A regional water utility rebuilds valves and meters in its central workshop. Small handling stations there lift round stems and spindles from trays into test fixtures, and each station needs a pneumatic parallel gripper on the end of a light slide. The utility buys under a four-year tender, also open to neighbouring utilities. Seals and fasteners must therefore be standard sizes that any dealer can supply, and a fitter must be able to reset the gripper for another part with hand tools.

The part must end up on the slide's centre line, whichever side is touched first. The workshop is indoors and dry, away from chips and coolant. The station supplies the valve, hoses and fittings.

The maker is a general machine builder with milling, turning, grinding, sheet-metal and welding shops. Its regular suppliers cover castings, forgings, extrusions, mouldings, gears, heat treatment, coatings and catalogue parts.

| Item | Target or limit |
|---|---|
| Travel | 4 mm a jaw |
| Grip force, both jaws summed | 100 N at 5 bar |
| Payload | 0.5 kg, at friction 0.1 and a safety factor of 2 |
| Jaw speed | 130 mm/s |
| Parts | round, mostly 12 mm; others from 6 to 16 mm after resetting |
| Air | dry, filtered, 5 bar, at most 7 bar; two M5 ports on one long side |
| Size when open, without hose fittings | at most 90 mm along the travel, 35 mm across, 100 mm high |
| Mass | at most 400 g |
| Slide face | two M5 screws 40 mm apart and two 3 mm pins 60 mm apart, all on one line |
| Volume | 200 a year |
| Price | at most €400 each |

The designer's answer:

**What the payload asks of the air**

Holding 0.5 kg by friction at 0.1, with a factor of two, takes 2 × 0.5 × 9.81 / 0.1 = 98 N. That agrees with the 100 N asked, or 50 N a finger. At 7 bar and with fresh grease I allow 120 N on each finger, an estimate, or twice that on one finger if the part is held off centre. Long fingers press the jaws hard against their guides, so the pistons must give far more than 100 N.

**Two upright pistons in a narrow body**

I use two 20 mm pistons side by side, with 6 mm rods. Closing, they pull with 2 × π/4 × (20² − 6²) × 0.5 = 286 N at 5 bar. After seals, rollers and guides I estimate 120 N of grip at a friction of 0.15, still to be tested. In the same proportion, 18 mm pistons would give 95 N, which is too little.

One piston of equal area needs a 27.6 mm bore. The seal ring round its mouth adds 5.5 mm, which leaves under 1 mm of wall each side in the 35 mm allowed. One lying piston per jaw would save the wedge and its losses, but then racks and a pinion must keep the jaws centred. At this price, one shared yoke is the simpler way.

**Turning lift into travel**

The yoke joins both rods. Its tongue has two 45° slots, and each moves a roller on a pin in one jaw. Lift and travel are both 4.2 mm, and one solid piece keeps the jaws together. A 30° slot would multiply the force by 1.7 but needs 7.3 mm of lift. That room is needed in the cylinders and again above them, so the part would hang about 6 mm further from the slide.

Plain pins sliding in the slots would pass on tan(45° − 8.5°) = 74 % of the force. A 5 mm roller on a 3 mm pin passes on about 84 %. Each roller presses with 143 × √2 = 202 N, which gives about 730 MPa on its line of contact. One jaw taking everything at 7 bar raises that to about 1220 MPa. The slots are therefore in tool steel, not in the aluminium jaws; its hardness must still be specified.

If one jaw takes everything at 7 bar, the yoke is pushed sideways with 400 N. A hardened 3 mm post guides it. The line of thrust crosses the post at most 3.7 mm above its seat, so the post bends with 400 × 3.7 / 2.65 = 558 MPa, under the yield point of hardened 100Cr6, above 1500 MPa. Fatigue is still to be worked out.

**Guiding jaws with long fingers**

The grip point lies 32.5 mm above the guide rods. Each jaw runs on two hardened 5 mm rods, 16 mm apart, in four polymer bushes whose centres are 17 mm apart along the rods. At 7 bar the outer pair carries (120 × 32.5 + 200 × 0.5) / 17 + 200 / 2 = 335 N. That is 168 N a bush, or 4.2 MPa on 5 × 8 mm, and twice as much if one jaw takes everything. Ball guides would lose less force, but they cost more and fit badly into a jaw 25 mm wide.

The rods sit 2 mm deep in the end plates and are screwed to them. The end plates are screwed to four pillars on the upper block. Closed, the pistons rest on the lower block with the jaws 0.2 mm apart. Open, they meet the rod bushes while the jaws are still 0.7 mm from the end plates.

**Fingers for 6 to 16 mm**

Each L-shaped finger lies in a channel and is held by one M5 bolt through a slot. The closed gap can be set from 12 mm down to nothing. Each tip has a hollow of 6 mm radius, 2 mm deep, which fits the usual 12 mm part.

The fitter sets the fingers to grip 1 mm before the stop. A 6 mm part is then held at a gap of 2 mm, and a 16 mm part, on the edges of the hollows, at about 13.3 mm. Both lie within the setting, the 6 mm part at its very end.

**Air without pipes**

The lower port opens the jaws and the upper port closes them. Each block has a 3 mm gallery along its front, with 1.5 mm holes on to both cylinders. At 130 mm/s each piston moves 314 × 130 = 41 cm³/s, which is 23 m/s through a 1.5 mm hole. Pressed steel balls close the drilled mouths. No hose or cable moves with the jaws.

**Bar stock for 200 a year**

Before drilling, and without the pillars, the two blocks fill 70 × 28 × 35 mm. In steel they alone would exceed 400 g, so they are 6061 aluminium. A casting tool would have to be paid for by 200 sets a year, and the bores would still need finishing, so I mill from flat bar. Milling asks for straight walls and holes that a drill can reach. The cylinders are hard anodised and honed for the seals.

The jaws are 7075, since their bolt threads are used at every resetting. The fingers are 42CrMo4, which bends a third as much as aluminium. The pistons are turned from stainless 303, the rod bushes from bronze. The side plates are laser cut. Left and right jaws, fingers and end plates are the same pieces turned round, which keeps the number of set-ups down. Seals, pins, guide bushes, balls and screws are catalogue sizes.

**Building and servicing it**

1. Rod seals, rod bushes and pistons go into the upper block from below. The lower block closes them in with four M4 screws, and the cylinders can be leak tested at this stage.
2. The post is pressed in. The yoke slides down it onto flats on the piston rods, which take the torque of its two screws.
3. Rollers, jaws, guide rods and end plates follow.
4. The drive pins slip in from the front and are clamped between set screws.
5. Side plates and fingers go on last.

For greasing, one side plate comes off. To reset a finger, the fitter slackens one bolt with an 8 mm spanner.

**Check against the brief**

- **Travel:** about 4.1 mm as drawn, not yet shown with tolerances. The piston stops allow 4.2 mm a jaw, and play at the rollers takes (0.04 + 0.03) × √2 = 0.1 mm of it. Stops at 4 mm would miss the travel by as much. The 0.1 mm to spare must cover errors in the heights of the pistons, the rod bushes and their seats, which still need limits that add up to no more.
- **Grip force:** to be tested. The estimate is 120 N at 5 bar at a friction of 0.15, but only about 90 N if friction in the guides doubles. The rating also depends on greased seals and rollers. If the test gives under 100 N, the pistons must grow.
- **Payload:** to be tested with the grip force; 100 N holds 0.51 kg.
- **Speed:** to be tested.
- **Centring:** both jaws follow one yoke. Play in the guide bushes lets a tip move about 0.05 mm either way (0.04 / 25 × 32.5), and play at the rollers as much again. To be tested, and dependent on how the fitter sets the fingers.
- **Parts:** met by geometry from 6 to 16 mm, with nothing to spare at 6 mm.
- **Air:** both M5 ports are on one long side. Tightness at 7 bar is to be tested.
- **Size:** met, 80.9 mm open, 31.3 mm over the screw heads and 88 mm high, against 90, 35 and 100 mm.
- **Mass:** about 360 g by estimate, without the check valve named below. To be weighed with it, as only 40 g are left.
- **Slide face:** met, two M5 threads 40 mm apart and two 3 H7 holes 60 mm apart, on one line.
- **Standard seals and fasteners, resetting by hand:** met, with 16.5 × 2, 6 × 1.5 and 22 × 1.5 mm O-rings, ISO screws and an 8 mm spanner.
- **Price:** not shown; to be costed with the check valve. Bar stock, shared left and right pieces and catalogue parts serve it.

I see four weak spots, and all stay open:

- No spring holds the part if the air fails, so a stem could drop on a hand or foot. This need is missed. Before release a piloted check valve must take the place of the upper port's hose fitting and shut the closing air in; the model doesn't have it. Still to be worked out are which M5 valve fits the room and the mass left, how the opening air reaches its pilot port, and how its trapped air is let out before servicing. How long it holds must be tested, and it adds some price and mass.
- The guides have no wipers, which suits only a clean station. Nor have the piston rods, and rod that was outside comes within 0.3 mm of the seal's middle, so it can carry dust to the seal's upper edge. If the buyer's trays bring in dust, both need wipers; that must be asked.
- Only a press fit keeps each rod bush and its seal in place. Its hold at the smallest interference must be worked out before release.
- Guide rods, seats and pillar ends must be held to ±0.02 mm, so that the end plates seat on both rods and pillars. Their errors can still add up to 5 × 0.02 = 0.1 mm; whether the screws close that gap must be worked out.

design.py (build123d, millimetres) builds the pieces and their assembly, and ends with product, the parts list, where each made piece names the folder of its shop programs. Its other words: bodies: what moves as one, the first standing still; joins: how the copies of a body hold; joints: a tree, each at 0 in the pose drawn; holds_by: the pair that keeps a setting, or hand, or load; stops: copies that meet at the end of a range; loops: pins that close a linkage; order: each copy with the way it comes from, and how far; show: about six seconds of the product at work; stands: false if it is held, hung or bolted down; mounted: what a wall, door or bench holds; along: threaded on before the wire is fixed; yearly: how many are made in a year; spec: the ratings, loads, sizes and flows of such a product; drives: what moves each axis; tools: tool points with their payload; tolerances: datums, sizes and fits that matter, by piece.

FILE: design.py
"""Pneumatic two-finger parallel gripper: 4 mm a jaw, 100 N at 5 bar, M5 ports.

Two upright pistons lift a yoke along a guide post. Two 45 degree slots in its tongue drive a roller in each jaw.
"""
from math import cos, pi, radians, sin, tan

from build123d import *


# Body; heights are above the base
LENGTH, WIDTH = 70, 28
SEAM_Z, DECK_Z, FRAME_Z = 14, 35, 56
EDGE = 0.3  # edge break
LEAD = 0.3  # lead-in of holes and shafts
DRILL_POINT = 118
PITCH = {2.5: 0.45, 3: 0.5, 4: 0.7, 5: 0.8}  # ISO 261 coarse threads
CLEAR = {2.5: 2.9, 3: 3.4, 4: 4.5, 5: 5.5}  # ISO 273 medium holes
TAP_ROOM = {2.5: 1, 3: 1, 4: 1.2, 5: 1.5}  # core hole beyond the thread
REAM_STOCK, REAM_ROOM = 0.2, 1  # drilled hole under a reamed one: narrower, deeper
PIN_PRESS, PIN_SLIP = 0.01, 0.02  # reamers under and over the size of an m6 pin; these holes are masked for anodising

# Motion
STROKE = 4.2  # of each jaw; play at the rollers takes 0.1 of it
CAM_ANGLE = 45  # slots to the piston axis
LIFT = round(STROKE / tan(radians(CAM_ANGLE)), 2)

# Cylinders: fine bored, hard anodised, then brush honed to Ra 0.4
BORE_X, BORE_D, BORE_DEPTH = 21, 20, 10.7
BORE_LEAD, BORE_LEAD_ANGLE = 1, 30
PISTON_D, PISTON_H = 19.8, 5
PAD_D, PAD_H = 10, 1  # keeps the piston's face open to the air
STEM_D, STEM_PLAY, STEM_M, STEM_THREAD = 6, 0.05, 2.5, 5
TENON_D, TENON_AF, TENON_H, TENON_LEAD = 5.4, 4.1, 1.5, 0.2  # the rod's end: necked, so that its two flats pass the seal
RING_GROOVE_D, RING_GROOVE_W = 16.6, 2.65
ROD_BUSH_D, ROD_BUSH_L, ROD_BUSH_PRESS = 10, 5.3, 0.03  # pressing takes about 0.02 of the rod's play
ROD_BUSH_BAND = (-0.007, 0.008)  # on the pressed diameter: s7 in an H7 seat, since the fit alone keeps bush and seal in
GLAND_D, GLAND_H, STEM_HOLE_D = 8.4, 2, 6.2
SEAM_GROOVE_D, SEAM_GROOVE_W, SEAM_GROOVE_DEPTH = 23.5, 2, 1.15
PISTON_RING, STEM_RING, SEAM_RING = (16.5, 2), (6, 1.5), (22, 1.5)  # bore, cord; squeezed 15, 18 and 23 %
ROD_BUSH_Z = SEAM_Z + PAD_H + PISTON_H + LIFT  # its lower face is the opening stop
GLAND_Z = ROD_BUSH_Z + ROD_BUSH_L  # the seal's middle lies a stroke and 0.3 under the deck: rod that was outside can just touch its upper edge
STEM_LEAD = (STEM_D - STEM_PLAY - TENON_D) / 2 / tan(radians(BORE_LEAD_ANGLE))

# Air ways
PORT_M, PORT_THREAD = 5, 5  # M5 x 0.8 ports for the 4 mm studs of ISO 16030
LOWER_PORT, UPPER_PORT = (10.5, 5.5), (18.5, 29)  # x, z: opens, closes
GALLERY_Y, LOWER_GALLERY_Z, UPPER_GALLERY_Z = -10, 4.5, 31.5
GALLERY_D, GALLERY_BALL = 3, 3.175  # drilled from both ends and shut by 1/8 inch balls
CROSS_X, CROSS_D, CROSS_BALL = 27, 1.5, 2.03  # 0.08 inch balls in 2 H7 seats
FEED_Y, FEED_OVER = -4.5, 0.8  # upright holes into the cylinders
BALL_PRESS = 0.03
GALLERY_SEAT, CROSS_SEAT = 2.2, 1.7  # depths of the reamed ball seats

# Seam fasteners and machine face
BODY_SCREWS = [(x, y) for y in (-3.5, 7) for x in (-4.5, 4.5)]
BODY_SINK_D, BODY_SINK, BODY_THREAD = 7.5, 4.4, 11.5
DOWEL_X, DOWEL_Y, DOWEL_D, DOWEL_L = 9, 10.5, 3, 10
DOWEL_ROOM, DOWEL_FLOAT = 0.5, 1  # the right dowel enters a slot, which takes up the error in pitch
MOUNT_X, MOUNT_M, MOUNT_THREAD = 20, 5, 8
MOUNT_PIN_X, MOUNT_PIN_DEPTH = 30, 5  # 3 H7, for ISO 2338 pins; masked for anodising

# Frame; its back and right end repeat the front and left
END_T, SIDE_T, SIDE_H, SIDE_PLAY = 5, 1, 20.7, 0.2
FRAME_H = FRAME_Z - DECK_Z
RELIEF = 1  # square groove inside each upright edge of an end plate
RELIEF_Y = WIDTH / 2 - SIDE_T - RELIEF / 2
SIDE_SCREW_X, SIDE_SCREW_Z = 19, 43
END_SCREW_Y, END_SCREW_Z, END_SINK_D, END_SINK = 8, 40.5, 8, 1.4
END_THREAD = 7.5
ROD_Y, ROD_Z, ROD_D, ROD_SINK_D, ROD_SINK = 8, 51.5, 5, 6, 1.3
ROD_SEAT, ROD_SEAT_D, ROD_THREAD = 2, 5.03, 7.5  # the rods are h6 shafting as sold; the coat takes 0.01 of the play

# Boss of the upper block: four pillars inside the frame
BOSS_L, BOSS_W, BOSS_Z = LENGTH - 2 * END_T, WIDTH - 2 * SIDE_T, 46
WELL_W = 8  # lengthwise gap, for the yoke and the keys of the end plates
WINDOW_L = 30  # crosswise gap, for the jaws' lugs; through it the deck drains under the side plates
PILLAR_L, PILLAR_W = (BOSS_L - WINDOW_L) / 2, (BOSS_W - WELL_W) / 2
PILLARS = [(s * (BOSS_L - PILLAR_L) / 2, t * (BOSS_W - PILLAR_W) / 2) for s in (-1, 1) for t in (-1, 1)]
KEY_H, KEY_T, KEY_R, KEY_PLAY = 9, 2, 1, 0.07  # the coats on key and well take half of the play
ROD_L = BOSS_L + 2 * ROD_SEAT  # from floor to floor of its seats
SPAN_BAND = 0.02  # each way on rod, seats and boss, so that the end plates seat on both rods and boss

# Jaws; x from the inner face
JAW_L, JAW_W, JAW_TOP_Z, JAW_GAP = 25, 25, 59, 0.2
CHANNEL_W, SEAT_Z, BOLT_X, BOLT_M = 10, 57.5, 19, 5
RECESS_W, RECESS_L = 7, 3
RECESS_LAND = 2  # below it the recess slopes with the cam
JAW_UNDER_Z, LUG_L, LUG_Z = 46.3, 10, 40.5
PIN_X, PIN_Z, PIN_D, PIN_L = 6, 44.5, 3, 18
PIN_M, PIN_THREAD = 4, 4.6  # the drive pin slips in and is clamped end to end between two set screws
BUSH_D = 7
BUSH_L, BUSH_PLAY, BUSH_PRESS = 8, 0.04, 0.04

# Yoke
YOKE_L, YOKE_T, YOKE_Z, ARM_H = 50, 6.4, 35.5, 3.5
TONGUE_L, TONGUE_TIP, TONGUE_H, TONGUE_ROOT_R, YOKE_R = 30, 15, 15, 3.2, 1
CAM_W, CAM_OVER = 5, 0.3
ROLLER_D, ROLLER_BORE, ROLLER_L = CAM_W - 0.04, PIN_D + 0.03, 6.2
POST_D, POST_L, POST_SEAT, POST_RELIEF_D = 3, 36, 10, 3.2  # the post takes the cams' side thrust; it stands on the lower block
POST_OVER, POST_PLAY = 0.01, 0.02  # m6 is 0.002 to 0.008 over size
POST_BORE = POST_D + POST_OVER + POST_PLAY
KEYWAY_W, KEYWAY_DEPTH, KEYWAY_X = TENON_AF + 0.1, 1.2, BORE_X - 3  # each rod finds its own place along its keyway
PISTON_L = YOKE_Z + KEYWAY_DEPTH - SEAM_Z
CAM_X, CAM_Z = JAW_GAP / 2 + PIN_X + STROKE / 2, PIN_Z - LIFT / 2 - YOKE_Z  # middle of a slot
CAM_RUN = STROKE / sin(radians(CAM_ANGLE)) + 2 * CAM_OVER
SHOULDER_H = TONGUE_H - (TONGUE_L - TONGUE_TIP) / 2 / tan(radians(CAM_ANGLE))
YOKE_HALF = [  # x, z, radius
    (TONGUE_TIP / 2, TONGUE_H, YOKE_R), (TONGUE_L / 2, SHOULDER_H, YOKE_R), (TONGUE_L / 2, ARM_H, TONGUE_ROOT_R),
    (YOKE_L / 2, ARM_H, YOKE_R), (YOKE_L / 2, 0, YOKE_R)]
YOKE_OUTLINE = YOKE_HALF + [(-x, z, radius) for x, z, radius in reversed(YOKE_HALF)]

# Fingers; x from the grip face
FINGER_L, FINGER_H, FINGER_W, FINGER_T = 30, 30.5, 9.9, 5
FINGER_ROOT_R, FINGER_R, FINGER_BLEND, FINGER_GAP = 3, 0.7, 0.5, 12
SLOT_RUN = 10.5  # how far a finger can be set inward
SLOT_FROM = JAW_GAP / 2 + BOLT_X - FINGER_GAP / 2
SLOT_TO = SLOT_FROM + SLOT_RUN
HOLLOW_R, HOLLOW_DEPTH, HOLLOW_L = 6, 2, 8
FINGER_OUTLINE = [  # x, z, radius
    (0, 0, FINGER_R), (0, FINGER_H, FINGER_R), (FINGER_T, FINGER_H, FINGER_R),
    (FINGER_T, FINGER_T, FINGER_ROOT_R), (FINGER_L, FINGER_T, FINGER_R), (FINGER_L, 0, FINGER_R)]

# Bought fasteners
BUTTON_M3, BUTTON_M4 = (3, 8, 5.7, 1.65, 2), (4, 10, 7.6, 2.2, 2.5)  # ISO 7380: thread, length, head, height, key
YOKE_CAP, BODY_CAP = (STEM_M, 6, 4.5, 2), (4, 20, 7, 3)  # ISO 4762: thread, length, head, key
SET_SCREW_L, SET_SCREW_KEY = 3, 2  # ISO 4026
HEX_BOLT = (BOLT_M, 16, 8, 3.5)  # ISO 4017: thread, length, across flats, height
BOLT_TURNS = (-5, -20)
WASHER_D, WASHER_BORE, WASHER_T, WASHER_BEVEL = 10, 5.3, 1, 0.4  # ISO 7090

SIDES = (-1, 1)
ON = (Align.CENTER, Align.CENTER, Align.MIN)
UNDER = (Align.CENTER, Align.CENTER, Align.MAX)
UP, DOWN, FRONT, BACK, LEFT, RIGHT = (0, 0, 1), (0, 0, -1), (0, -1, 0), (0, 1, 0), (-1, 0, 0), (1, 0, 0)


def facing(way, point):
    """A place whose z axis points that way."""
    return Plane(origin=point, z_dir=way).location


def mouths(way, points):
    """Places for holes in a face that looks that way."""
    return Locations(*[facing(way, point) for point in points])


def rounded_outline(corners):
    """A sketch through corners (x, y, radius)."""
    with BuildSketch() as outline:
        Polygon(*[(x, y) for x, y, radius in reversed(corners)], align=None)
        for x, y, radius in corners:
            fillet(outline.vertices().sort_by_distance((x, y, 0))[0], radius)
    return outline.sketch


def slot_outline(run, width):
    with BuildSketch() as outline:
        SlotCenterToCenter(run, width)
    return outline.sketch


def point_length(d):
    return d / 2 / tan(radians(DRILL_POINT / 2))


def flat_hole(d, depth, lead=0):
    Cylinder(d / 2, depth, align=UNDER, mode=Mode.SUBTRACT)
    if lead:
        Cone(d / 2, d / 2 + lead, lead, align=UNDER, mode=Mode.SUBTRACT)


def drilled_hole(d, depth):
    flat_hole(d, depth)
    with Locations((0, 0, -depth)):
        Cone(0, d / 2, point_length(d), align=UNDER, mode=Mode.SUBTRACT)


def tapped_hole(m, depth, lead=0):
    drilled_hole(m - PITCH[m], depth + TAP_ROOM[m])
    flat_hole(m, depth, lead)


def reamed_hole(d, depth):
    drilled_hole(round(d) - REAM_STOCK, depth + REAM_ROOM)
    flat_hole(d, depth, LEAD)


def milled_slot(mouth, run, width, depth):
    """A round-ended slot with a lead-in, along the x axis of the plane of its mouth."""
    extrude(mouth * slot_outline(run, width), amount=-depth, mode=Mode.SUBTRACT)
    extrude(mouth * slot_outline(run, width + 2 * LEAD), amount=-LEAD, taper=45, mode=Mode.SUBTRACT)


def air_ways(port_x, port_z, gallery_z):
    """A port, the gallery that it breaks into, and a cross hole toward each cylinder."""
    with mouths(LEFT, [(-LENGTH / 2, GALLERY_Y, gallery_z)]):
        flat_hole(GALLERY_D, LENGTH)
    for s in SIDES:
        with mouths((s, 0, 0), [(s * LENGTH / 2, GALLERY_Y, gallery_z)]):
            flat_hole(GALLERY_BALL - BALL_PRESS, GALLERY_SEAT)
    with mouths(FRONT, [(s * CROSS_X, -WIDTH / 2, gallery_z) for s in SIDES]):
        drilled_hole(CROSS_D, WIDTH / 2 + FEED_Y + FEED_OVER)
        flat_hole(CROSS_BALL - BALL_PRESS, CROSS_SEAT)
    with mouths(FRONT, [(port_x, -WIDTH / 2, port_z)]):
        tapped_hole(PORT_M, PORT_THREAD, LEAD)


def make_lower_block():
    """Closes both cylinders and carries the opening air. Origin: middle of the base."""
    with BuildPart() as block:
        with BuildSketch() as plan:
            Rectangle(LENGTH, WIDTH)
            chamfer(plan.vertices(), EDGE)
        extrude(amount=SEAM_Z)
        chamfer(block.edges().filter_by(Plane.XY), EDGE)
        air_ways(*LOWER_PORT, LOWER_GALLERY_Z)
        # Seam face: ring grooves, air feeds and dowels
        with BuildSketch(Plane.XY.offset(SEAM_Z)):
            with GridLocations(2 * BORE_X, 0, 2, 1):
                Circle((SEAM_GROOVE_D + SEAM_GROOVE_W) / 2)
                Circle((SEAM_GROOVE_D - SEAM_GROOVE_W) / 2, mode=Mode.SUBTRACT)
        extrude(amount=-SEAM_GROOVE_DEPTH, mode=Mode.SUBTRACT)
        with mouths(UP, [(s * CROSS_X, FEED_Y, SEAM_Z) for s in SIDES]):
            drilled_hole(CROSS_D, SEAM_Z - LOWER_GALLERY_Z + FEED_OVER)
        with mouths(UP, [(s * DOWEL_X, DOWEL_Y, SEAM_Z) for s in SIDES]):
            reamed_hole(DOWEL_D - PIN_PRESS, DOWEL_L / 2)
        # Base: body screws, and the machine face with 2 x M5 and 2 x 3 H7
        with mouths(DOWN, [(x, y, 0) for x, y in BODY_SCREWS]):
            flat_hole(CLEAR[4], SEAM_Z)
            flat_hole(BODY_SINK_D, BODY_SINK)
        with mouths(DOWN, [(s * MOUNT_X, 0, 0) for s in SIDES]):
            tapped_hole(MOUNT_M, MOUNT_THREAD)
        with mouths(DOWN, [(s * MOUNT_PIN_X, 0, 0) for s in SIDES]):
            reamed_hole(DOWEL_D, MOUNT_PIN_DEPTH)
    return block.part


def make_upper_block():
    """Holds both cylinders and the closing air; its boss carries the frame. Origin: middle of the seam face."""
    deck, top = DECK_Z - SEAM_Z, BOSS_Z - SEAM_Z
    with BuildPart() as block:
        with BuildSketch() as plan:
            Rectangle(LENGTH, WIDTH)
            chamfer(plan.vertices(), EDGE)
        extrude(amount=deck)
        chamfer(block.edges().filter_by(Plane.XY), EDGE)
        # Pillars of the boss
        with BuildSketch(Plane.XY.offset(deck)) as pillars:
            with Locations(*PILLARS):
                Rectangle(PILLAR_L, PILLAR_W)
            chamfer(pillars.vertices(), LEAD)
        extrude(amount=top - deck)
        # Seat of the guide post, relieved below
        with mouths(UP, [(0, 0, deck)]):
            flat_hole(POST_D - PIN_PRESS, deck, LEAD)
        with mouths(DOWN, [(0, 0, 0)]):
            drilled_hole(POST_RELIEF_D, deck - POST_SEAT)
        # Cylinders: bore, bush seat, seal gland and rod hole
        with mouths(DOWN, [(s * BORE_X, 0, 0) for s in SIDES]):
            flat_hole(BORE_D, BORE_DEPTH)
            Cone(BORE_D / 2, BORE_D / 2 + BORE_LEAD * tan(radians(BORE_LEAD_ANGLE)), BORE_LEAD, align=UNDER, mode=Mode.SUBTRACT)
            flat_hole(STEM_HOLE_D, deck)
        with mouths(DOWN, [(s * BORE_X, 0, BORE_DEPTH) for s in SIDES]):
            flat_hole(ROD_BUSH_D, GLAND_Z - SEAM_Z - BORE_DEPTH, LEAD)
        with mouths(DOWN, [(s * BORE_X, 0, GLAND_Z - SEAM_Z) for s in SIDES]):
            flat_hole(GLAND_D, GLAND_H, LEAD)
        air_ways(UPPER_PORT[0], UPPER_PORT[1] - SEAM_Z, UPPER_GALLERY_Z - SEAM_Z)
        # Air feeds, dowels and body screws
        with mouths(DOWN, [(s * CROSS_X, FEED_Y, 0) for s in SIDES]):
            drilled_hole(CROSS_D, UPPER_GALLERY_Z - SEAM_Z + FEED_OVER)
        with mouths(DOWN, [(-DOWEL_X, DOWEL_Y, 0)]):
            reamed_hole(DOWEL_D + PIN_SLIP, DOWEL_L / 2 + DOWEL_ROOM)
        milled_slot(Plane((DOWEL_X, DOWEL_Y, 0), RIGHT, DOWN), DOWEL_FLOAT, DOWEL_D + 2 * PIN_SLIP, DOWEL_L / 2 + DOWEL_ROOM)
        with mouths(DOWN, [(x, y, 0) for x, y in BODY_SCREWS]):
            tapped_hole(4, BODY_THREAD)
        # Threads for the end and side plates
        for s in SIDES:
            with mouths((s, 0, 0), [(s * BOSS_L / 2, t * END_SCREW_Y, END_SCREW_Z - SEAM_Z) for t in SIDES]):
                tapped_hole(4, END_THREAD)
            with mouths((0, s, 0), [(t * SIDE_SCREW_X, s * BOSS_W / 2, SIDE_SCREW_Z - SEAM_Z) for t in SIDES]):
                flat_hole(3, BOSS_W / 2)
    return block.part


def make_end_plate():
    """Seats both guide rods and is clamped to their ends. Origin: middle of the inner face's lower edge."""
    rod_z, screw_z = ROD_Z - DECK_Z, END_SCREW_Z - DECK_Z
    with BuildPart() as plate:
        with BuildSketch(Plane.YZ) as outline:
            Rectangle(WIDTH, FRAME_H, align=(Align.CENTER, Align.MIN))
            chamfer(outline.vertices(), EDGE)
        extrude(amount=END_T)
        chamfer(plate.faces().filter_by(Axis.X).edges(), EDGE)
        # The key centres the plate in the well; the deck sets its height and squares it
        with BuildSketch(Plane.YZ):
            with Locations((0, screw_z)):
                RectangleRounded(WELL_W - KEY_PLAY, KEY_H, KEY_R)
        extrude(amount=-KEY_T)
        chamfer(plate.faces().sort_by(Axis.X)[0].edges(), LEAD)
        with Locations(*[(RELIEF / 2, s * RELIEF_Y, 0) for s in SIDES]):
            Box(RELIEF, RELIEF, FRAME_H, align=ON, mode=Mode.SUBTRACT)
        with mouths(RIGHT, [(END_T, s * END_SCREW_Y, screw_z) for s in SIDES]):
            CounterBoreHole(CLEAR[4] / 2, END_SINK_D / 2, END_SINK)
        with mouths(RIGHT, [(END_T, s * ROD_Y, rod_z) for s in SIDES]):
            CounterBoreHole(CLEAR[3] / 2, ROD_SINK_D / 2, ROD_SINK)
        # Blind seats for the rods; each rod screw clamps a seat's floor to its rod
        with mouths(LEFT, [(0, s * ROD_Y, rod_z) for s in SIDES]):
            flat_hole(ROD_SEAT_D, ROD_SEAT, LEAD)
    return plate.part


def make_side_plate():
    """Covers the drive. Lies flat; origin: middle of the top edge, on the inner face."""
    with BuildPart() as plate:
        with BuildSketch():
            Rectangle(BOSS_L - SIDE_PLAY, SIDE_H, align=(Align.CENTER, Align.MAX))
            with Locations(*[(s * SIDE_SCREW_X, SIDE_SCREW_Z - FRAME_Z) for s in SIDES]):
                Circle(CLEAR[3] / 2, mode=Mode.SUBTRACT)
        extrude(amount=SIDE_T)
    return plate.part


def make_guide_rod():
    """Hardened shafting, tapped at both ends. Along z from 0."""
    with BuildPart() as rod:
        Cylinder(ROD_D / 2, ROD_L, align=ON)
        chamfer(rod.edges().filter_by(GeomType.CIRCLE), LEAD)
        with Locations(facing(UP, (0, 0, ROD_L)), facing(DOWN, (0, 0, 0))):
            tapped_hole(3, ROD_THREAD)
    return rod.part


def make_jaw():
    """Origin: on the inner face, midway between the guide rods."""
    top, seat, under, lug = (z - ROD_Z for z in (JAW_TOP_Z, SEAT_Z, JAW_UNDER_Z, LUG_Z))
    land = seat - RECESS_LAND
    with BuildPart() as jaw:
        with BuildSketch(Plane.XY.offset(lug)) as plan:
            Rectangle(JAW_L, JAW_W, align=(Align.MIN, Align.CENTER))
            chamfer(plan.vertices(), EDGE)
        extrude(amount=top - lug)
        chamfer(jaw.faces().sort_by(Axis.Z)[-1].edges(), EDGE)
        # The underside is cut back, leaving the lug for the drive pin
        with Locations((LUG_L, 0, lug)):
            Box(JAW_L, JAW_W, under - lug, align=(Align.MIN, Align.CENTER, Align.MIN), mode=Mode.SUBTRACT)
        # Finger channel
        with Locations((JAW_L / 2, 0, seat)):
            Box(JAW_L, CHANNEL_W, top - seat, align=ON, mode=Mode.SUBTRACT)
        with BuildSketch(Plane.YZ):
            with Locations((0, top)):
                Trapezoid(CHANNEL_W + 2 * EDGE, EDGE, 45, rotation=180, align=(Align.CENTER, Align.MIN))
        extrude(amount=JAW_L, mode=Mode.SUBTRACT)
        # Recess for the yoke's tongue
        with BuildSketch(Plane.XZ):
            Polygon((0, lug), (RECESS_L + (land - lug) * tan(radians(CAM_ANGLE)), lug), (RECESS_L, land), (RECESS_L, top), (0, top), align=None)
        extrude(amount=RECESS_W / 2, both=True, mode=Mode.SUBTRACT)
        # Bush bores, reamed through
        for way, x in ((LEFT, 0), (RIGHT, JAW_L)):
            with mouths(way, [(x, s * ROD_Y, 0) for s in SIDES]):
                flat_hole(BUSH_D, JAW_L, LEAD)
        # Drive pin hole, reamed through both cheeks and tapped at each end
        for s in SIDES:
            with mouths((0, s, 0), [(PIN_X, s * JAW_W / 2, PIN_Z - ROD_Z)]):
                flat_hole(PIN_D + PIN_SLIP, JAW_W / 2)
                tapped_hole(PIN_M, PIN_THREAD)
        with mouths(UP, [(BOLT_X, 0, seat)]):
            Hole(BOLT_M / 2)
    return jaw.part


def make_finger():
    """Origin: middle of the grip face's lower edge."""
    with BuildPart() as finger:
        extrude(Plane.XZ * rounded_outline(FINGER_OUTLINE), amount=FINGER_W / 2, both=True)
        fillet(finger.faces().filter_by(Axis.Y).edges(), FINGER_BLEND)
        with BuildSketch():
            with Locations(((SLOT_FROM + SLOT_TO) / 2, 0)):
                SlotCenterToCenter(SLOT_TO - SLOT_FROM, CLEAR[BOLT_M])
        extrude(amount=FINGER_T, mode=Mode.SUBTRACT)
        # The hollow centres a round part
        with mouths(UP, [(HOLLOW_DEPTH - HOLLOW_R, 0, FINGER_H)]):
            flat_hole(2 * HOLLOW_R, HOLLOW_L)
    return finger.part


def make_yoke():
    """Joins the pistons and runs on the guide post; its slots drive the jaws. Origin: middle of the underside."""
    with BuildPart() as yoke:
        extrude(Plane.XZ * rounded_outline(YOKE_OUTLINE), amount=YOKE_T / 2, both=True)
        with BuildSketch(Plane.XZ):
            for s in SIDES:
                with Locations((s * CAM_X, CAM_Z)):
                    SlotCenterToCenter(CAM_RUN, CAM_W, rotation=90 + s * CAM_ANGLE)
        extrude(amount=YOKE_T / 2, both=True, mode=Mode.SUBTRACT)
        chamfer(yoke.faces().filter_by(Axis.Y).edges(), LEAD)
        with mouths(DOWN, [(0, 0, 0)]):
            flat_hole(POST_BORE, TONGUE_H, LEAD)
        # Keyways for the flats of the piston rods, open toward the ends
        run = YOKE_L / 2 - KEYWAY_X
        for s in SIDES:
            milled_slot(Plane((s * (KEYWAY_X + run / 2), 0, 0), RIGHT, DOWN), run, KEYWAY_W, KEYWAY_DEPTH)
        with mouths(DOWN, [(s * BORE_X, 0, 0) for s in SIDES]):
            Hole(CLEAR[STEM_M] / 2)
    return yoke.part


def make_roller():
    """Turns on a drive pin and rolls along a slot of the yoke."""
    with BuildPart() as roller:
        Cylinder(ROLLER_D / 2, ROLLER_L, align=ON)
        Hole(ROLLER_BORE / 2)
        chamfer(roller.edges().filter_by(GeomType.CIRCLE), LEAD)
    return roller.part


def make_piston():
    """Piston and rod in one. Origin: middle of the stop pad."""
    rim, root, stem, crown = PISTON_D / 2, RING_GROOVE_D / 2, (STEM_D - STEM_PLAY) / 2, PAD_H + PISTON_H
    groove, neck = PAD_H + (PISTON_H - RING_GROOVE_W) / 2, PISTON_L - TENON_H
    with BuildPart() as piston:
        with BuildSketch(Plane.XZ):
            Polygon(
                (0, 0), (PAD_D / 2, 0), (PAD_D / 2, PAD_H), (rim - LEAD, PAD_H), (rim, PAD_H + LEAD),
                (rim, groove), (root, groove), (root, groove + RING_GROOVE_W), (rim, groove + RING_GROOVE_W),
                (rim, crown - LEAD), (rim - LEAD, crown), (stem, crown), (stem, neck - STEM_LEAD), (TENON_D / 2, neck),
                (TENON_D / 2, PISTON_L - TENON_LEAD), (TENON_D / 2 - TENON_LEAD, PISTON_L), (0, PISTON_L), align=None)
        revolve(axis=Axis.Z)
        with mouths(UP, [(0, 0, PISTON_L)]):
            tapped_hole(STEM_M, STEM_THREAD)
        # Two flats key the rod into the yoke
        with Locations(*[(0, s * (TENON_AF + STEM_D) / 2, neck) for s in SIDES]):
            Box(STEM_D, STEM_D, TENON_H, align=ON, mode=Mode.SUBTRACT)
    return piston.part


def make_rod_bush():
    """Guides a piston rod, keeps its seal in and stops the opening stroke."""
    with BuildPart() as bush:
        Cylinder((ROD_BUSH_D + ROD_BUSH_PRESS) / 2, ROD_BUSH_L, align=ON)
        Hole(STEM_D / 2)
        chamfer(bush.edges().filter_by(GeomType.CIRCLE), LEAD)
    return bush.part


def hexagon(across_flats, z=0):
    with BuildSketch(Plane.XY.offset(z)) as outline:
        RegularPolygon(across_flats / 2, 6, major_radius=False)
    return outline.sketch


# Bought parts
def make_guide_bush():
    with BuildPart() as bush:
        Cylinder((BUSH_D + BUSH_PRESS) / 2, BUSH_L, align=ON)
        Hole((ROD_D + BUSH_PLAY) / 2)
        chamfer(bush.edges().filter_by(GeomType.CIRCLE), LEAD)
    return bush.part


def make_washer():
    with BuildPart() as washer:
        Cylinder(WASHER_D / 2, WASHER_T, align=ON)
        chamfer(washer.faces().sort_by(Axis.Z)[-1].edges(), WASHER_BEVEL)
        Hole(WASHER_BORE / 2)
    return washer.part


def make_set_screw(m, length, key):
    with BuildPart() as screw:
        Cylinder(m / 2, length, align=UNDER)
        chamfer(screw.faces().sort_by(Axis.Z)[0].edges(), 0.12 * m)
        extrude(hexagon(key), amount=-length / 2, mode=Mode.SUBTRACT)
    return screw.part


def make_button_screw(m, length, head_d, head_h, key):
    rim, flat = 0.15 * head_h, 0.65 * key
    with BuildPart() as screw:
        with BuildSketch(Plane.XZ):
            with BuildLine():
                Polyline((flat, head_h), (0, head_h), (0, -length), (m / 2, -length), (m / 2, 0), (head_d / 2, 0), (head_d / 2, rim))
                RadiusArc((flat, head_h), (head_d / 2, rim), 0.6 * head_d)
            make_face()
        revolve(axis=Axis.Z)
        chamfer(screw.faces().sort_by(Axis.Z)[0].edges(), 0.12 * m)
        extrude(hexagon(key, head_h), amount=-0.7 * head_h, mode=Mode.SUBTRACT)
    return screw.part


def make_cap_screw(m, length, head_d, key):
    with BuildPart() as screw:
        Cylinder(head_d / 2, m, align=ON)
        Cylinder(m / 2, length, align=UNDER)
        ends = screw.faces().sort_by(Axis.Z)
        chamfer(ends[0].edges() + ends[-1].edges(), 0.1 * m)
        extrude(hexagon(key, m), amount=-0.55 * m, mode=Mode.SUBTRACT)
    return screw.part


def make_hex_bolt(m, length, across_flats, head_h):
    flat, corner = across_flats / 2, across_flats / 2 / cos(radians(30))
    with BuildPart() as bolt:
        extrude(hexagon(across_flats), amount=head_h)
        with BuildSketch(Plane.XZ):
            Polygon((0.95 * flat, head_h), (1.05 * corner, 0.83 * head_h), (1.05 * corner, head_h), align=None)
        revolve(axis=Axis.Z, mode=Mode.SUBTRACT)
        Cylinder(m / 2, length, align=UNDER)
        chamfer(bolt.faces().sort_by(Axis.Z)[0].edges(), 0.12 * m)
    return bolt.part


def make_pin(d, length):
    with BuildPart() as pin:
        Cylinder(d / 2, length, align=ON)
        chamfer(pin.edges().filter_by(GeomType.CIRCLE), LEAD)
    return pin.part


def make_ball(d):
    with BuildPart() as ball:
        Sphere(d / 2)
    return ball.part


def make_o_ring(bore, cord):
    with BuildPart() as ring:
        Torus((bore + cord) / 2, cord / 2)  # drawn unsqueezed
    return ring.part


if __name__ == "__main__":
    lower_block, upper_block = make_lower_block(), make_upper_block()
    end_plate, side_plate, guide_rod = make_end_plate(), make_side_plate(), make_guide_rod()
    jaw, finger, yoke, piston, rod_bush = make_jaw(), make_finger(), make_yoke(), make_piston(), make_rod_bush()
    guide_bush, washer, finger_bolt = make_guide_bush(), make_washer(), make_hex_bolt(*HEX_BOLT)
    button_m3, button_m4 = make_button_screw(*BUTTON_M3), make_button_screw(*BUTTON_M4)
    body_screw, yoke_screw = make_cap_screw(*BODY_CAP), make_cap_screw(*YOKE_CAP)
    dowel, drive_pin, guide_post = make_pin(DOWEL_D, DOWEL_L), make_pin(PIN_D, PIN_L), make_pin(POST_D + POST_OVER, POST_L)
    roller, pin_screw = make_roller(), make_set_screw(PIN_M, SET_SCREW_L, SET_SCREW_KEY)
    gallery_plug, cross_plug = make_ball(GALLERY_BALL), make_ball(CROSS_BALL)
    piston_seal, rod_seal, seam_seal = make_o_ring(*PISTON_RING), make_o_ring(*STEM_RING), make_o_ring(*SEAM_RING)

    hands = [Rot(0, 0, 180), Rot(0, 0, 0)]  # left, right
    faces = hands[::-1]  # front, back
    galleries = (LOWER_GALLERY_Z, UPPER_GALLERY_Z)
    jaw_x, foot_z = JAW_GAP / 2, SEAT_Z + FINGER_T

    assembly = Compound(children=[
        Pos(0, 0, SEAM_Z) * upper_block,  # Upper block-1
        Pos(0, 0, 0) * lower_block,  # Lower block-1
        *[Pos(s * (LENGTH - GALLERY_BALL) / 2, GALLERY_Y, z) * gallery_plug for z in galleries for s in SIDES],  # Gallery plug
        *[Pos(s * CROSS_X, (CROSS_BALL - WIDTH) / 2, z) * cross_plug for z in galleries for s in SIDES],  # Cross plug
        *[Pos(s * DOWEL_X, DOWEL_Y, SEAM_Z - DOWEL_L / 2) * dowel for s in SIDES],  # Dowel
        *[facing(DOWN, (x, y, BODY_SINK)) * body_screw for x, y in BODY_SCREWS],  # Body screw
        *[Pos(s * BORE_X, 0, SEAM_Z - SEAM_GROOVE_DEPTH / 2) * seam_seal for s in SIDES],  # Seam seal
        *[Pos(s * BORE_X, 0, GLAND_Z + GLAND_H / 2) * rod_seal for s in SIDES],  # Rod seal
        *[Pos(s * BORE_X, 0, ROD_BUSH_Z) * rod_bush for s in SIDES],  # Rod bush
        *[Pos(s * BORE_X, 0, SEAM_Z) * piston for s in SIDES],  # Piston
        *[Pos(s * BORE_X, 0, SEAM_Z + PAD_H + PISTON_H / 2) * piston_seal for s in SIDES],  # Piston seal
        Pos(0, 0, SEAM_Z) * guide_post,  # Guide post-1
        Pos(0, 0, YOKE_Z) * yoke,  # Yoke-1
        *[Pos(s * BORE_X, 0, YOKE_Z + ARM_H) * yoke_screw for s in SIDES],  # Yoke screw
        *[hand * Pos(jaw_x, 0, ROD_Z) * jaw for hand in hands],  # Jaw
        *[hand * facing(RIGHT, (jaw_x + x, s * ROD_Y, ROD_Z)) * guide_bush for hand in hands for x in (0, JAW_L - BUSH_L) for s in SIDES],  # Guide bush
        *[hand * facing(BACK, (jaw_x + PIN_X, -PIN_L / 2, PIN_Z)) * drive_pin for hand in hands],  # Drive pin
        *[hand * facing(BACK, (jaw_x + PIN_X, -ROLLER_L / 2, PIN_Z)) * roller for hand in hands],  # Roller
        *[facing((0, t, 0), (s * (jaw_x + PIN_X), t * (PIN_L / 2 + SET_SCREW_L), PIN_Z)) * pin_screw for s in SIDES for t in SIDES],  # Pin screw
        *[hand * facing(LEFT, (BOSS_L / 2 + ROD_SEAT, ROD_Y, ROD_Z)) * guide_rod for hand in hands],  # Guide rod
        *[hand * Pos(BOSS_L / 2, 0, DECK_Z) * end_plate for hand in hands],  # End plate
        *[hand * facing(RIGHT, (LENGTH / 2 - END_SINK, s * END_SCREW_Y, END_SCREW_Z)) * button_m4 for hand in hands for s in SIDES],  # End screw
        *[hand * facing(RIGHT, (LENGTH / 2 - ROD_SINK, s * ROD_Y, ROD_Z)) * button_m3 for hand in hands for s in SIDES],  # Rod screw
        *[face * Pos(0, -BOSS_W / 2, FRAME_Z) * Rot(90, 0, 0) * side_plate for face in faces],  # Side plate
        *[face * facing(FRONT, (s * SIDE_SCREW_X, -WIDTH / 2, SIDE_SCREW_Z)) * button_m3 for face in faces for s in SIDES],  # Side screw
        *[hand * Pos(FINGER_GAP / 2, 0, SEAT_Z) * finger for hand in hands],  # Finger
        *[hand * Pos(jaw_x + BOLT_X, 0, foot_z) * washer for hand in hands],  # Washer
        *[hand * Pos(jaw_x + BOLT_X, 0, foot_z + WASHER_T) * Rot(0, 0, turn) * finger_bolt for hand, turn in zip(hands, BOLT_TURNS)],  # Finger bolt
    ])


def copies(name, *numbers):
    return [f"{name}-{n}" for n in numbers]


def put(names, way, travel):
    return {"put": names, "from": way, "travel": travel}


RATED_BAR, PEAK_BAR, GRIP_FORCE = 5, 7, 100
RATED_PULL, PEAK_PULL = (round(2 * pi / 4 * (BORE_D**2 - STEM_D**2) * bar / 10) for bar in (RATED_BAR, PEAK_BAR))
FINGER_LOAD = 120  # on each finger at the highest pressure, freshly greased
GRIP_Z = SEAT_Z + FINGER_H - HOLLOW_L / 2
SLOT_PLAY = (CLEAR[BOLT_M] - BOLT_M) / 2
SETTING = [-SLOT_RUN - SLOT_PLAY, SLOT_PLAY]
HANDS = [("left", -1, 1), ("right", 1, 2)]  # name, side, number of its copies

product = {
    "name": "Pneumatic parallel gripper",
    "yearly": 200,
    "pieces": {
        "Upper block": {"folder": "upper_block", "material": "aluminium 6061-T6", "finish": "black anodised aluminium"},
        "Lower block": {"folder": "lower_block", "material": "aluminium 6061-T6", "finish": "black anodised aluminium"},
        "End plate": {"folder": "end_plate", "material": "aluminium 6061-T6", "finish": "anodised aluminium"},
        "Side plate": {"folder": "side_plate", "material": "aluminium 5052-H32", "finish": "anodised aluminium"},
        "Guide rod": {"folder": "guide_rod", "material": "hardened shaft steel", "finish": "steel"},
        "Jaw": {"folder": "jaw", "material": "aluminium 7075-T6", "finish": "anodised aluminium"},
        "Finger": {"folder": "finger", "material": "alloy steel 42CrMo4", "finish": "zinc steel"},
        "Yoke": {"folder": "yoke", "material": "tool steel O1", "finish": "steel"},
        "Roller": {"folder": "roller", "material": "bearing steel 100Cr6", "finish": "steel"},
        "Piston": {"folder": "piston", "material": "stainless steel 303", "finish": "stainless steel"},
        "Rod bush": {"folder": "rod_bush", "material": "phosphor bronze", "finish": "bronze"},
        "Guide bush": {"bought": "polymer plain bush 5 x 7 x 8, iglidur GSM-0507-08", "material": "PA6-GF30", "finish": "dark grey plastic", "grams": 0.2},
        "Drive pin": {"bought": "hardened dowel pin ISO 8734 3 m6 x 18", "material": "bearing steel 100Cr6", "finish": "steel", "grams": 1},
        "Guide post": {"bought": "hardened dowel pin DIN 6325 3 m6 x 36", "material": "bearing steel 100Cr6", "finish": "steel", "grams": 2},
        "Dowel": {"bought": "ISO2338 3x10"},
        "Gallery plug": {"bought": "BALL 3.175"},
        "Cross plug": {"bought": "BALL 2.03"},
        "Piston seal": {"bought": "ORING 16.5x2", "material": "rubber NBR"},
        "Rod seal": {"bought": "ORING 6x1.5", "material": "rubber NBR"},
        "Seam seal": {"bought": "ORING 22x1.5", "material": "rubber NBR"},
        "Body screw": {"bought": "ISO4762 M4x20"},
        "Yoke screw": {"bought": "ISO4762 M2.5x6"},
        "Pin screw": {"bought": "ISO4026 M4x3"},
        "End screw": {"bought": "ISO7380 M4x10", "finish": "stainless steel"},
        "Rod screw": {"bought": "ISO7380 M3x8", "finish": "stainless steel"},
        "Side screw": {"bought": "ISO7380 M3x8", "finish": "stainless steel"},
        "Finger bolt": {"bought": "ISO4017 M5x16", "finish": "zinc steel"},
        "Washer": {"bought": "chamfered washer ISO 7090 M5", "material": "steel C45", "finish": "zinc steel", "grams": 0.4},
    },
    "bodies": {
        "body": ["Upper block-1", "Lower block-1"],
        "pistons": ["Yoke-1", *copies("Piston", 1, 2), *copies("Piston seal", 1, 2), *copies("Yoke screw", 1, 2)],
        "left jaw": ["Jaw-1", "Drive pin-1", "Finger bolt-1", "Washer-1", *copies("Pin screw", 1, 2), *copies("Guide bush", 1, 2, 3, 4)],
        "right jaw": ["Jaw-2", "Drive pin-2", "Finger bolt-2", "Washer-2", *copies("Pin screw", 3, 4), *copies("Guide bush", 5, 6, 7, 8)],
        "left roller": ["Roller-1"],
        "right roller": ["Roller-2"],
        "left finger": ["Finger-1"],
        "right finger": ["Finger-2"],
    },
    # All screws but the finger bolts also take removable thread locker, which is not listed as a join
    "joins": [
        *[[plug, "Lower block-1", "press"] for plug in copies("Gallery plug", 1, 2) + copies("Cross plug", 1, 2)],
        *[[plug, "Upper block-1", "press"] for plug in copies("Gallery plug", 3, 4) + copies("Cross plug", 3, 4)],
        *[[pin, "Lower block-1", "press"] for pin in copies("Dowel", 1, 2)],
        *[[bush, "Upper block-1", "press"] for bush in copies("Rod bush", 1, 2)],
        ["Guide post-1", "Upper block-1", "press"],
        *[[bush, "Jaw-1", "press"] for bush in copies("Guide bush", 1, 2, 3, 4)],
        *[[bush, "Jaw-2", "press"] for bush in copies("Guide bush", 5, 6, 7, 8)],
    ],
    "tolerances": {
        "Rod bush": {"features": [{"at": [(ROD_BUSH_D + ROD_BUSH_PRESS) / 2, 0, ROD_BUSH_L / 2], "size": ROD_BUSH_BAND}]},
        "Guide rod": {"datums": [[ROD_D / 2 - 2 * LEAD, 0, 0], [ROD_D / 2, 0, ROD_L / 2]],
                      "features": [{"at": [ROD_D / 2 - 2 * LEAD, 0, ROD_L], "place": SPAN_BAND}]},
        "End plate": {"features": [{"at": [ROD_SEAT, s * ROD_Y, ROD_Z - DECK_Z + ROD_D / 2 - 2 * LEAD], "place": SPAN_BAND} for s in SIDES]},
        "Upper block": {"features": [{"at": [s * BOSS_L / 2, t * END_SCREW_Y, BOSS_Z - SEAM_Z - 1], "place": SPAN_BAND} for s in SIDES for t in SIDES]},
    },
    "joints": [
        {"name": "piston", "type": "slide", "on": "body", "moves": "pistons", "at": [-BORE_X, 0, ROD_BUSH_Z], "axis": UP, "range": [0, LIFT]},
        *[{"name": f"{hand} jaw", "type": "slide", "on": "body", "moves": f"{hand} jaw", "at": [s * JAW_L / 2, -ROD_Y, ROD_Z],
           "axis": [s, 0, 0], "range": [0, STROKE]} for hand, s, n in HANDS],
        # The rollers turn freely, each on whichever flank of its slot bears
        *[{"name": f"{hand} roller", "type": "hinge", "on": f"{hand} jaw", "moves": f"{hand} roller",
           "at": [s * (JAW_GAP / 2 + PIN_X), 0, PIN_Z], "axis": BACK} for hand, s, n in HANDS],
        # A finger slides only with its bolt slackened, and the two meet after 12 mm between them
        *[{"name": f"{hand} finger setting", "type": "slide", "on": f"{hand} jaw", "moves": f"{hand} finger", "at": [s * BOLT_X, 0, SEAT_Z],
           "axis": [s, 0, 0], "range": SETTING, "holds_by": [f"Washer-{n}", f"Finger-{n}"]} for hand, s, n in HANDS],
    ],
    "stops": [
        *[{"joint": "piston", "at": 0, "between": [f"Piston-{n}", "Lower block-1"]} for hand, s, n in HANDS],
        *[{"joint": "piston", "at": LIFT, "between": [f"Piston-{n}", f"Rod bush-{n}"]} for hand, s, n in HANDS],
        *[{"joint": f"{hand} finger setting", "at": end, "between": [f"Finger-{n}", f"Finger bolt-{n}"]} for hand, s, n in HANDS for end in SETTING],
    ],
    "loops": [
        {"type": "slot", "between": ["pistons", f"{hand} roller"], "at": [s * (JAW_GAP / 2 + PIN_X), 0, PIN_Z], "axis": BACK,
         "along": [s * sin(radians(CAM_ANGLE)), 0, -cos(radians(CAM_ANGLE))]} for hand, s, n in HANDS
    ],
    # Closing, 572 mm2 of piston give 286 N at 5 bar and 400 N at 7 bar. Less the friction of seals, rollers and guides,
    # the jaws grip with about 120 N in sum at 5 bar at a friction of 0.15, and up to 155 N when freshly greased.
    # Air is the only supply: the lower port opens, the upper port closes; the 5/2 valve belongs to the machine.
    "drives": [{"joint": "piston", "by": ["Upper block-1", "Piston-1"], "rated": RATED_PULL, "peak": PEAK_PULL, "speed": 130, "brake": False}],
    "tools": [{"on": "Finger-2", "at": [0, 0, GRIP_Z], "payload_kg": 0.5}],
    # Lithium grease, NLGI 2 and safe for NBR, goes on bores, seals, piston rods, post, slots, rollers and drive pins as they are fitted.
    # The ends of the slots hold its reserve; it is renewed through the window, with a side plate off.
    "order": [
        {"put": ["Upper block-1"]},
        put(["Gallery plug-3"], LEFT, 10),
        put(["Gallery plug-4"], RIGHT, 10),
        put(copies("Cross plug", 3, 4), FRONT, 10),
        put(copies("Rod seal", 1, 2), DOWN, 25),
        put(copies("Rod bush", 1, 2), DOWN, 25),
        *[step for hand, s, n in HANDS for step in (
            {"group": f"{hand} piston", "steps": [{"put": [f"Piston-{n}"]}, put([f"Piston seal-{n}"], DOWN, 10)]},
            put([f"@{hand} piston"], DOWN, 30))],
        {"group": "base", "steps": [
            {"put": ["Lower block-1"]},
            put(["Gallery plug-1"], LEFT, 10),
            put(["Gallery plug-2"], RIGHT, 10),
            put(copies("Cross plug", 1, 2), FRONT, 10),
            put(copies("Dowel", 1, 2), UP, 10),
            put(copies("Seam seal", 1, 2), UP, 10)]},
        put(["@base"], DOWN, 15),
        put(copies("Body screw", 1, 2, 3, 4), DOWN, 30),
        put(["Guide post-1"], UP, 45),  # pressed down to the lower block
        put(["Yoke-1"], UP, 20),  # down the post and onto the flats; the pistons stand on the lower block
        put(copies("Yoke screw", 1, 2), UP, 25),  # 0.6 N m; the flats take the torque
        put(copies("Roller", 1, 2), FRONT, 20),  # bedded in grease at the slots' upper ends, where the pins' chamfers find them
        *[step for hand, s, n in HANDS for step in (
            {"group": f"{hand} slide", "steps": [
                {"put": [f"Jaw-{n}"]},
                put(copies("Guide bush", 4 * n - 3, 4 * n - 2), [-s, 0, 0], 12),
                put(copies("Guide bush", 4 * n - 1, 4 * n), [s, 0, 0], 12),
                put([f"Pin screw-{2 * n}"], BACK, 10)]},  # 0.5 under the face: the stop for the drive pin
            put([f"@{hand} slide"], UP, 25))],
        put(copies("Guide rod", 1, 2), LEFT, 70),
        *[step for hand, s, n in HANDS for step in (
            put([f"End plate-{n}"], [s, 0, 0], 10),
            put(copies("End screw", 2 * n - 1, 2 * n), [s, 0, 0], 15))],
        *[put(copies("Rod screw", 2 * n - 1, 2 * n), [s, 0, 0], 15) for hand, s, n in HANDS],  # 0.8 N m, a rod's two screws against each other
        put(copies("Drive pin", 1, 2), FRONT, 30),  # slipped in, with the jaws closed on their rods
        put(copies("Pin screw", 1, 3), FRONT, 10),  # 0.3 N m
        put(["Side plate-1"], FRONT, 10),
        put(copies("Side screw", 1, 2), FRONT, 15),
        put(["Side plate-2"], BACK, 10),
        put(copies("Side screw", 3, 4), BACK, 15),
        put(copies("Finger", 1, 2), UP, 10),
        put(copies("Washer", 1, 2), UP, 30),
        put(copies("Finger bolt", 1, 2), UP, 45),  # 5 N m
    ],
    "show": [
        {"move": {"piston": LIFT}, "seconds": 0.6},
        {"move": {"piston": 0}, "seconds": 0.6},
        {"move": {"piston": LIFT}, "seconds": 0.6},
        {"move": {"left finger setting": -5.5, "right finger setting": -5.5}, "seconds": 1.2},
        {"move": {"piston": 0}, "seconds": 0.6},
        {"move": {"piston": LIFT}, "seconds": 0.6},
        {"move": {"left finger setting": 0, "right finger setting": 0}, "seconds": 1.2},
        {"move": {"piston": 0}, "seconds": 0.6},
    ],
    "stands": False,  # it can stand on its base, but works bolted to a slide
    "mounted": ["Lower block-1"],
    "spec": {
        "size": [FINGER_GAP + 2 * FINGER_L, None, SEAT_Z + FINGER_H],
        "grams": 350,
        "mates": [["Lower block-1", "M5"], ["Upper block-1", "M5"]],
        # The rated 100 N is the sum of both jaws; one jaw takes it all when a part lies off centre.
        "work": [{"drive": "piston", "by": "fluid", "out": f"{hand} jaw", "travel": STROKE, "newtons": GRIP_FORCE, "rated": RATED_PULL} for hand, s, n in HANDS],
        "loads": [
            *[{"on": f"Finger-{n}", "newtons": FINGER_LOAD, "way": [s, 0, 0], "at": [s * (FINGER_GAP / 2 + HOLLOW_DEPTH), 0, GRIP_Z]} for hand, s, n in HANDS],
            *[{"in": block, "bar": PEAK_BAR} for block in ("Upper block-1", "Lower block-1")],
        ],
        "flows": [
            {"of": "air", "bar": RATED_BAR, "in": [x, 1 - WIDTH / 2, z], "out": [s * CROSS_X, FEED_Y, room], "bore": 1}
            for (x, z), room in ((LOWER_PORT, SEAM_Z + PAD_H / 2), (UPPER_PORT, SEAM_Z + BORE_DEPTH - PAD_H / 2)) for s in SIDES
        ],
    },
}
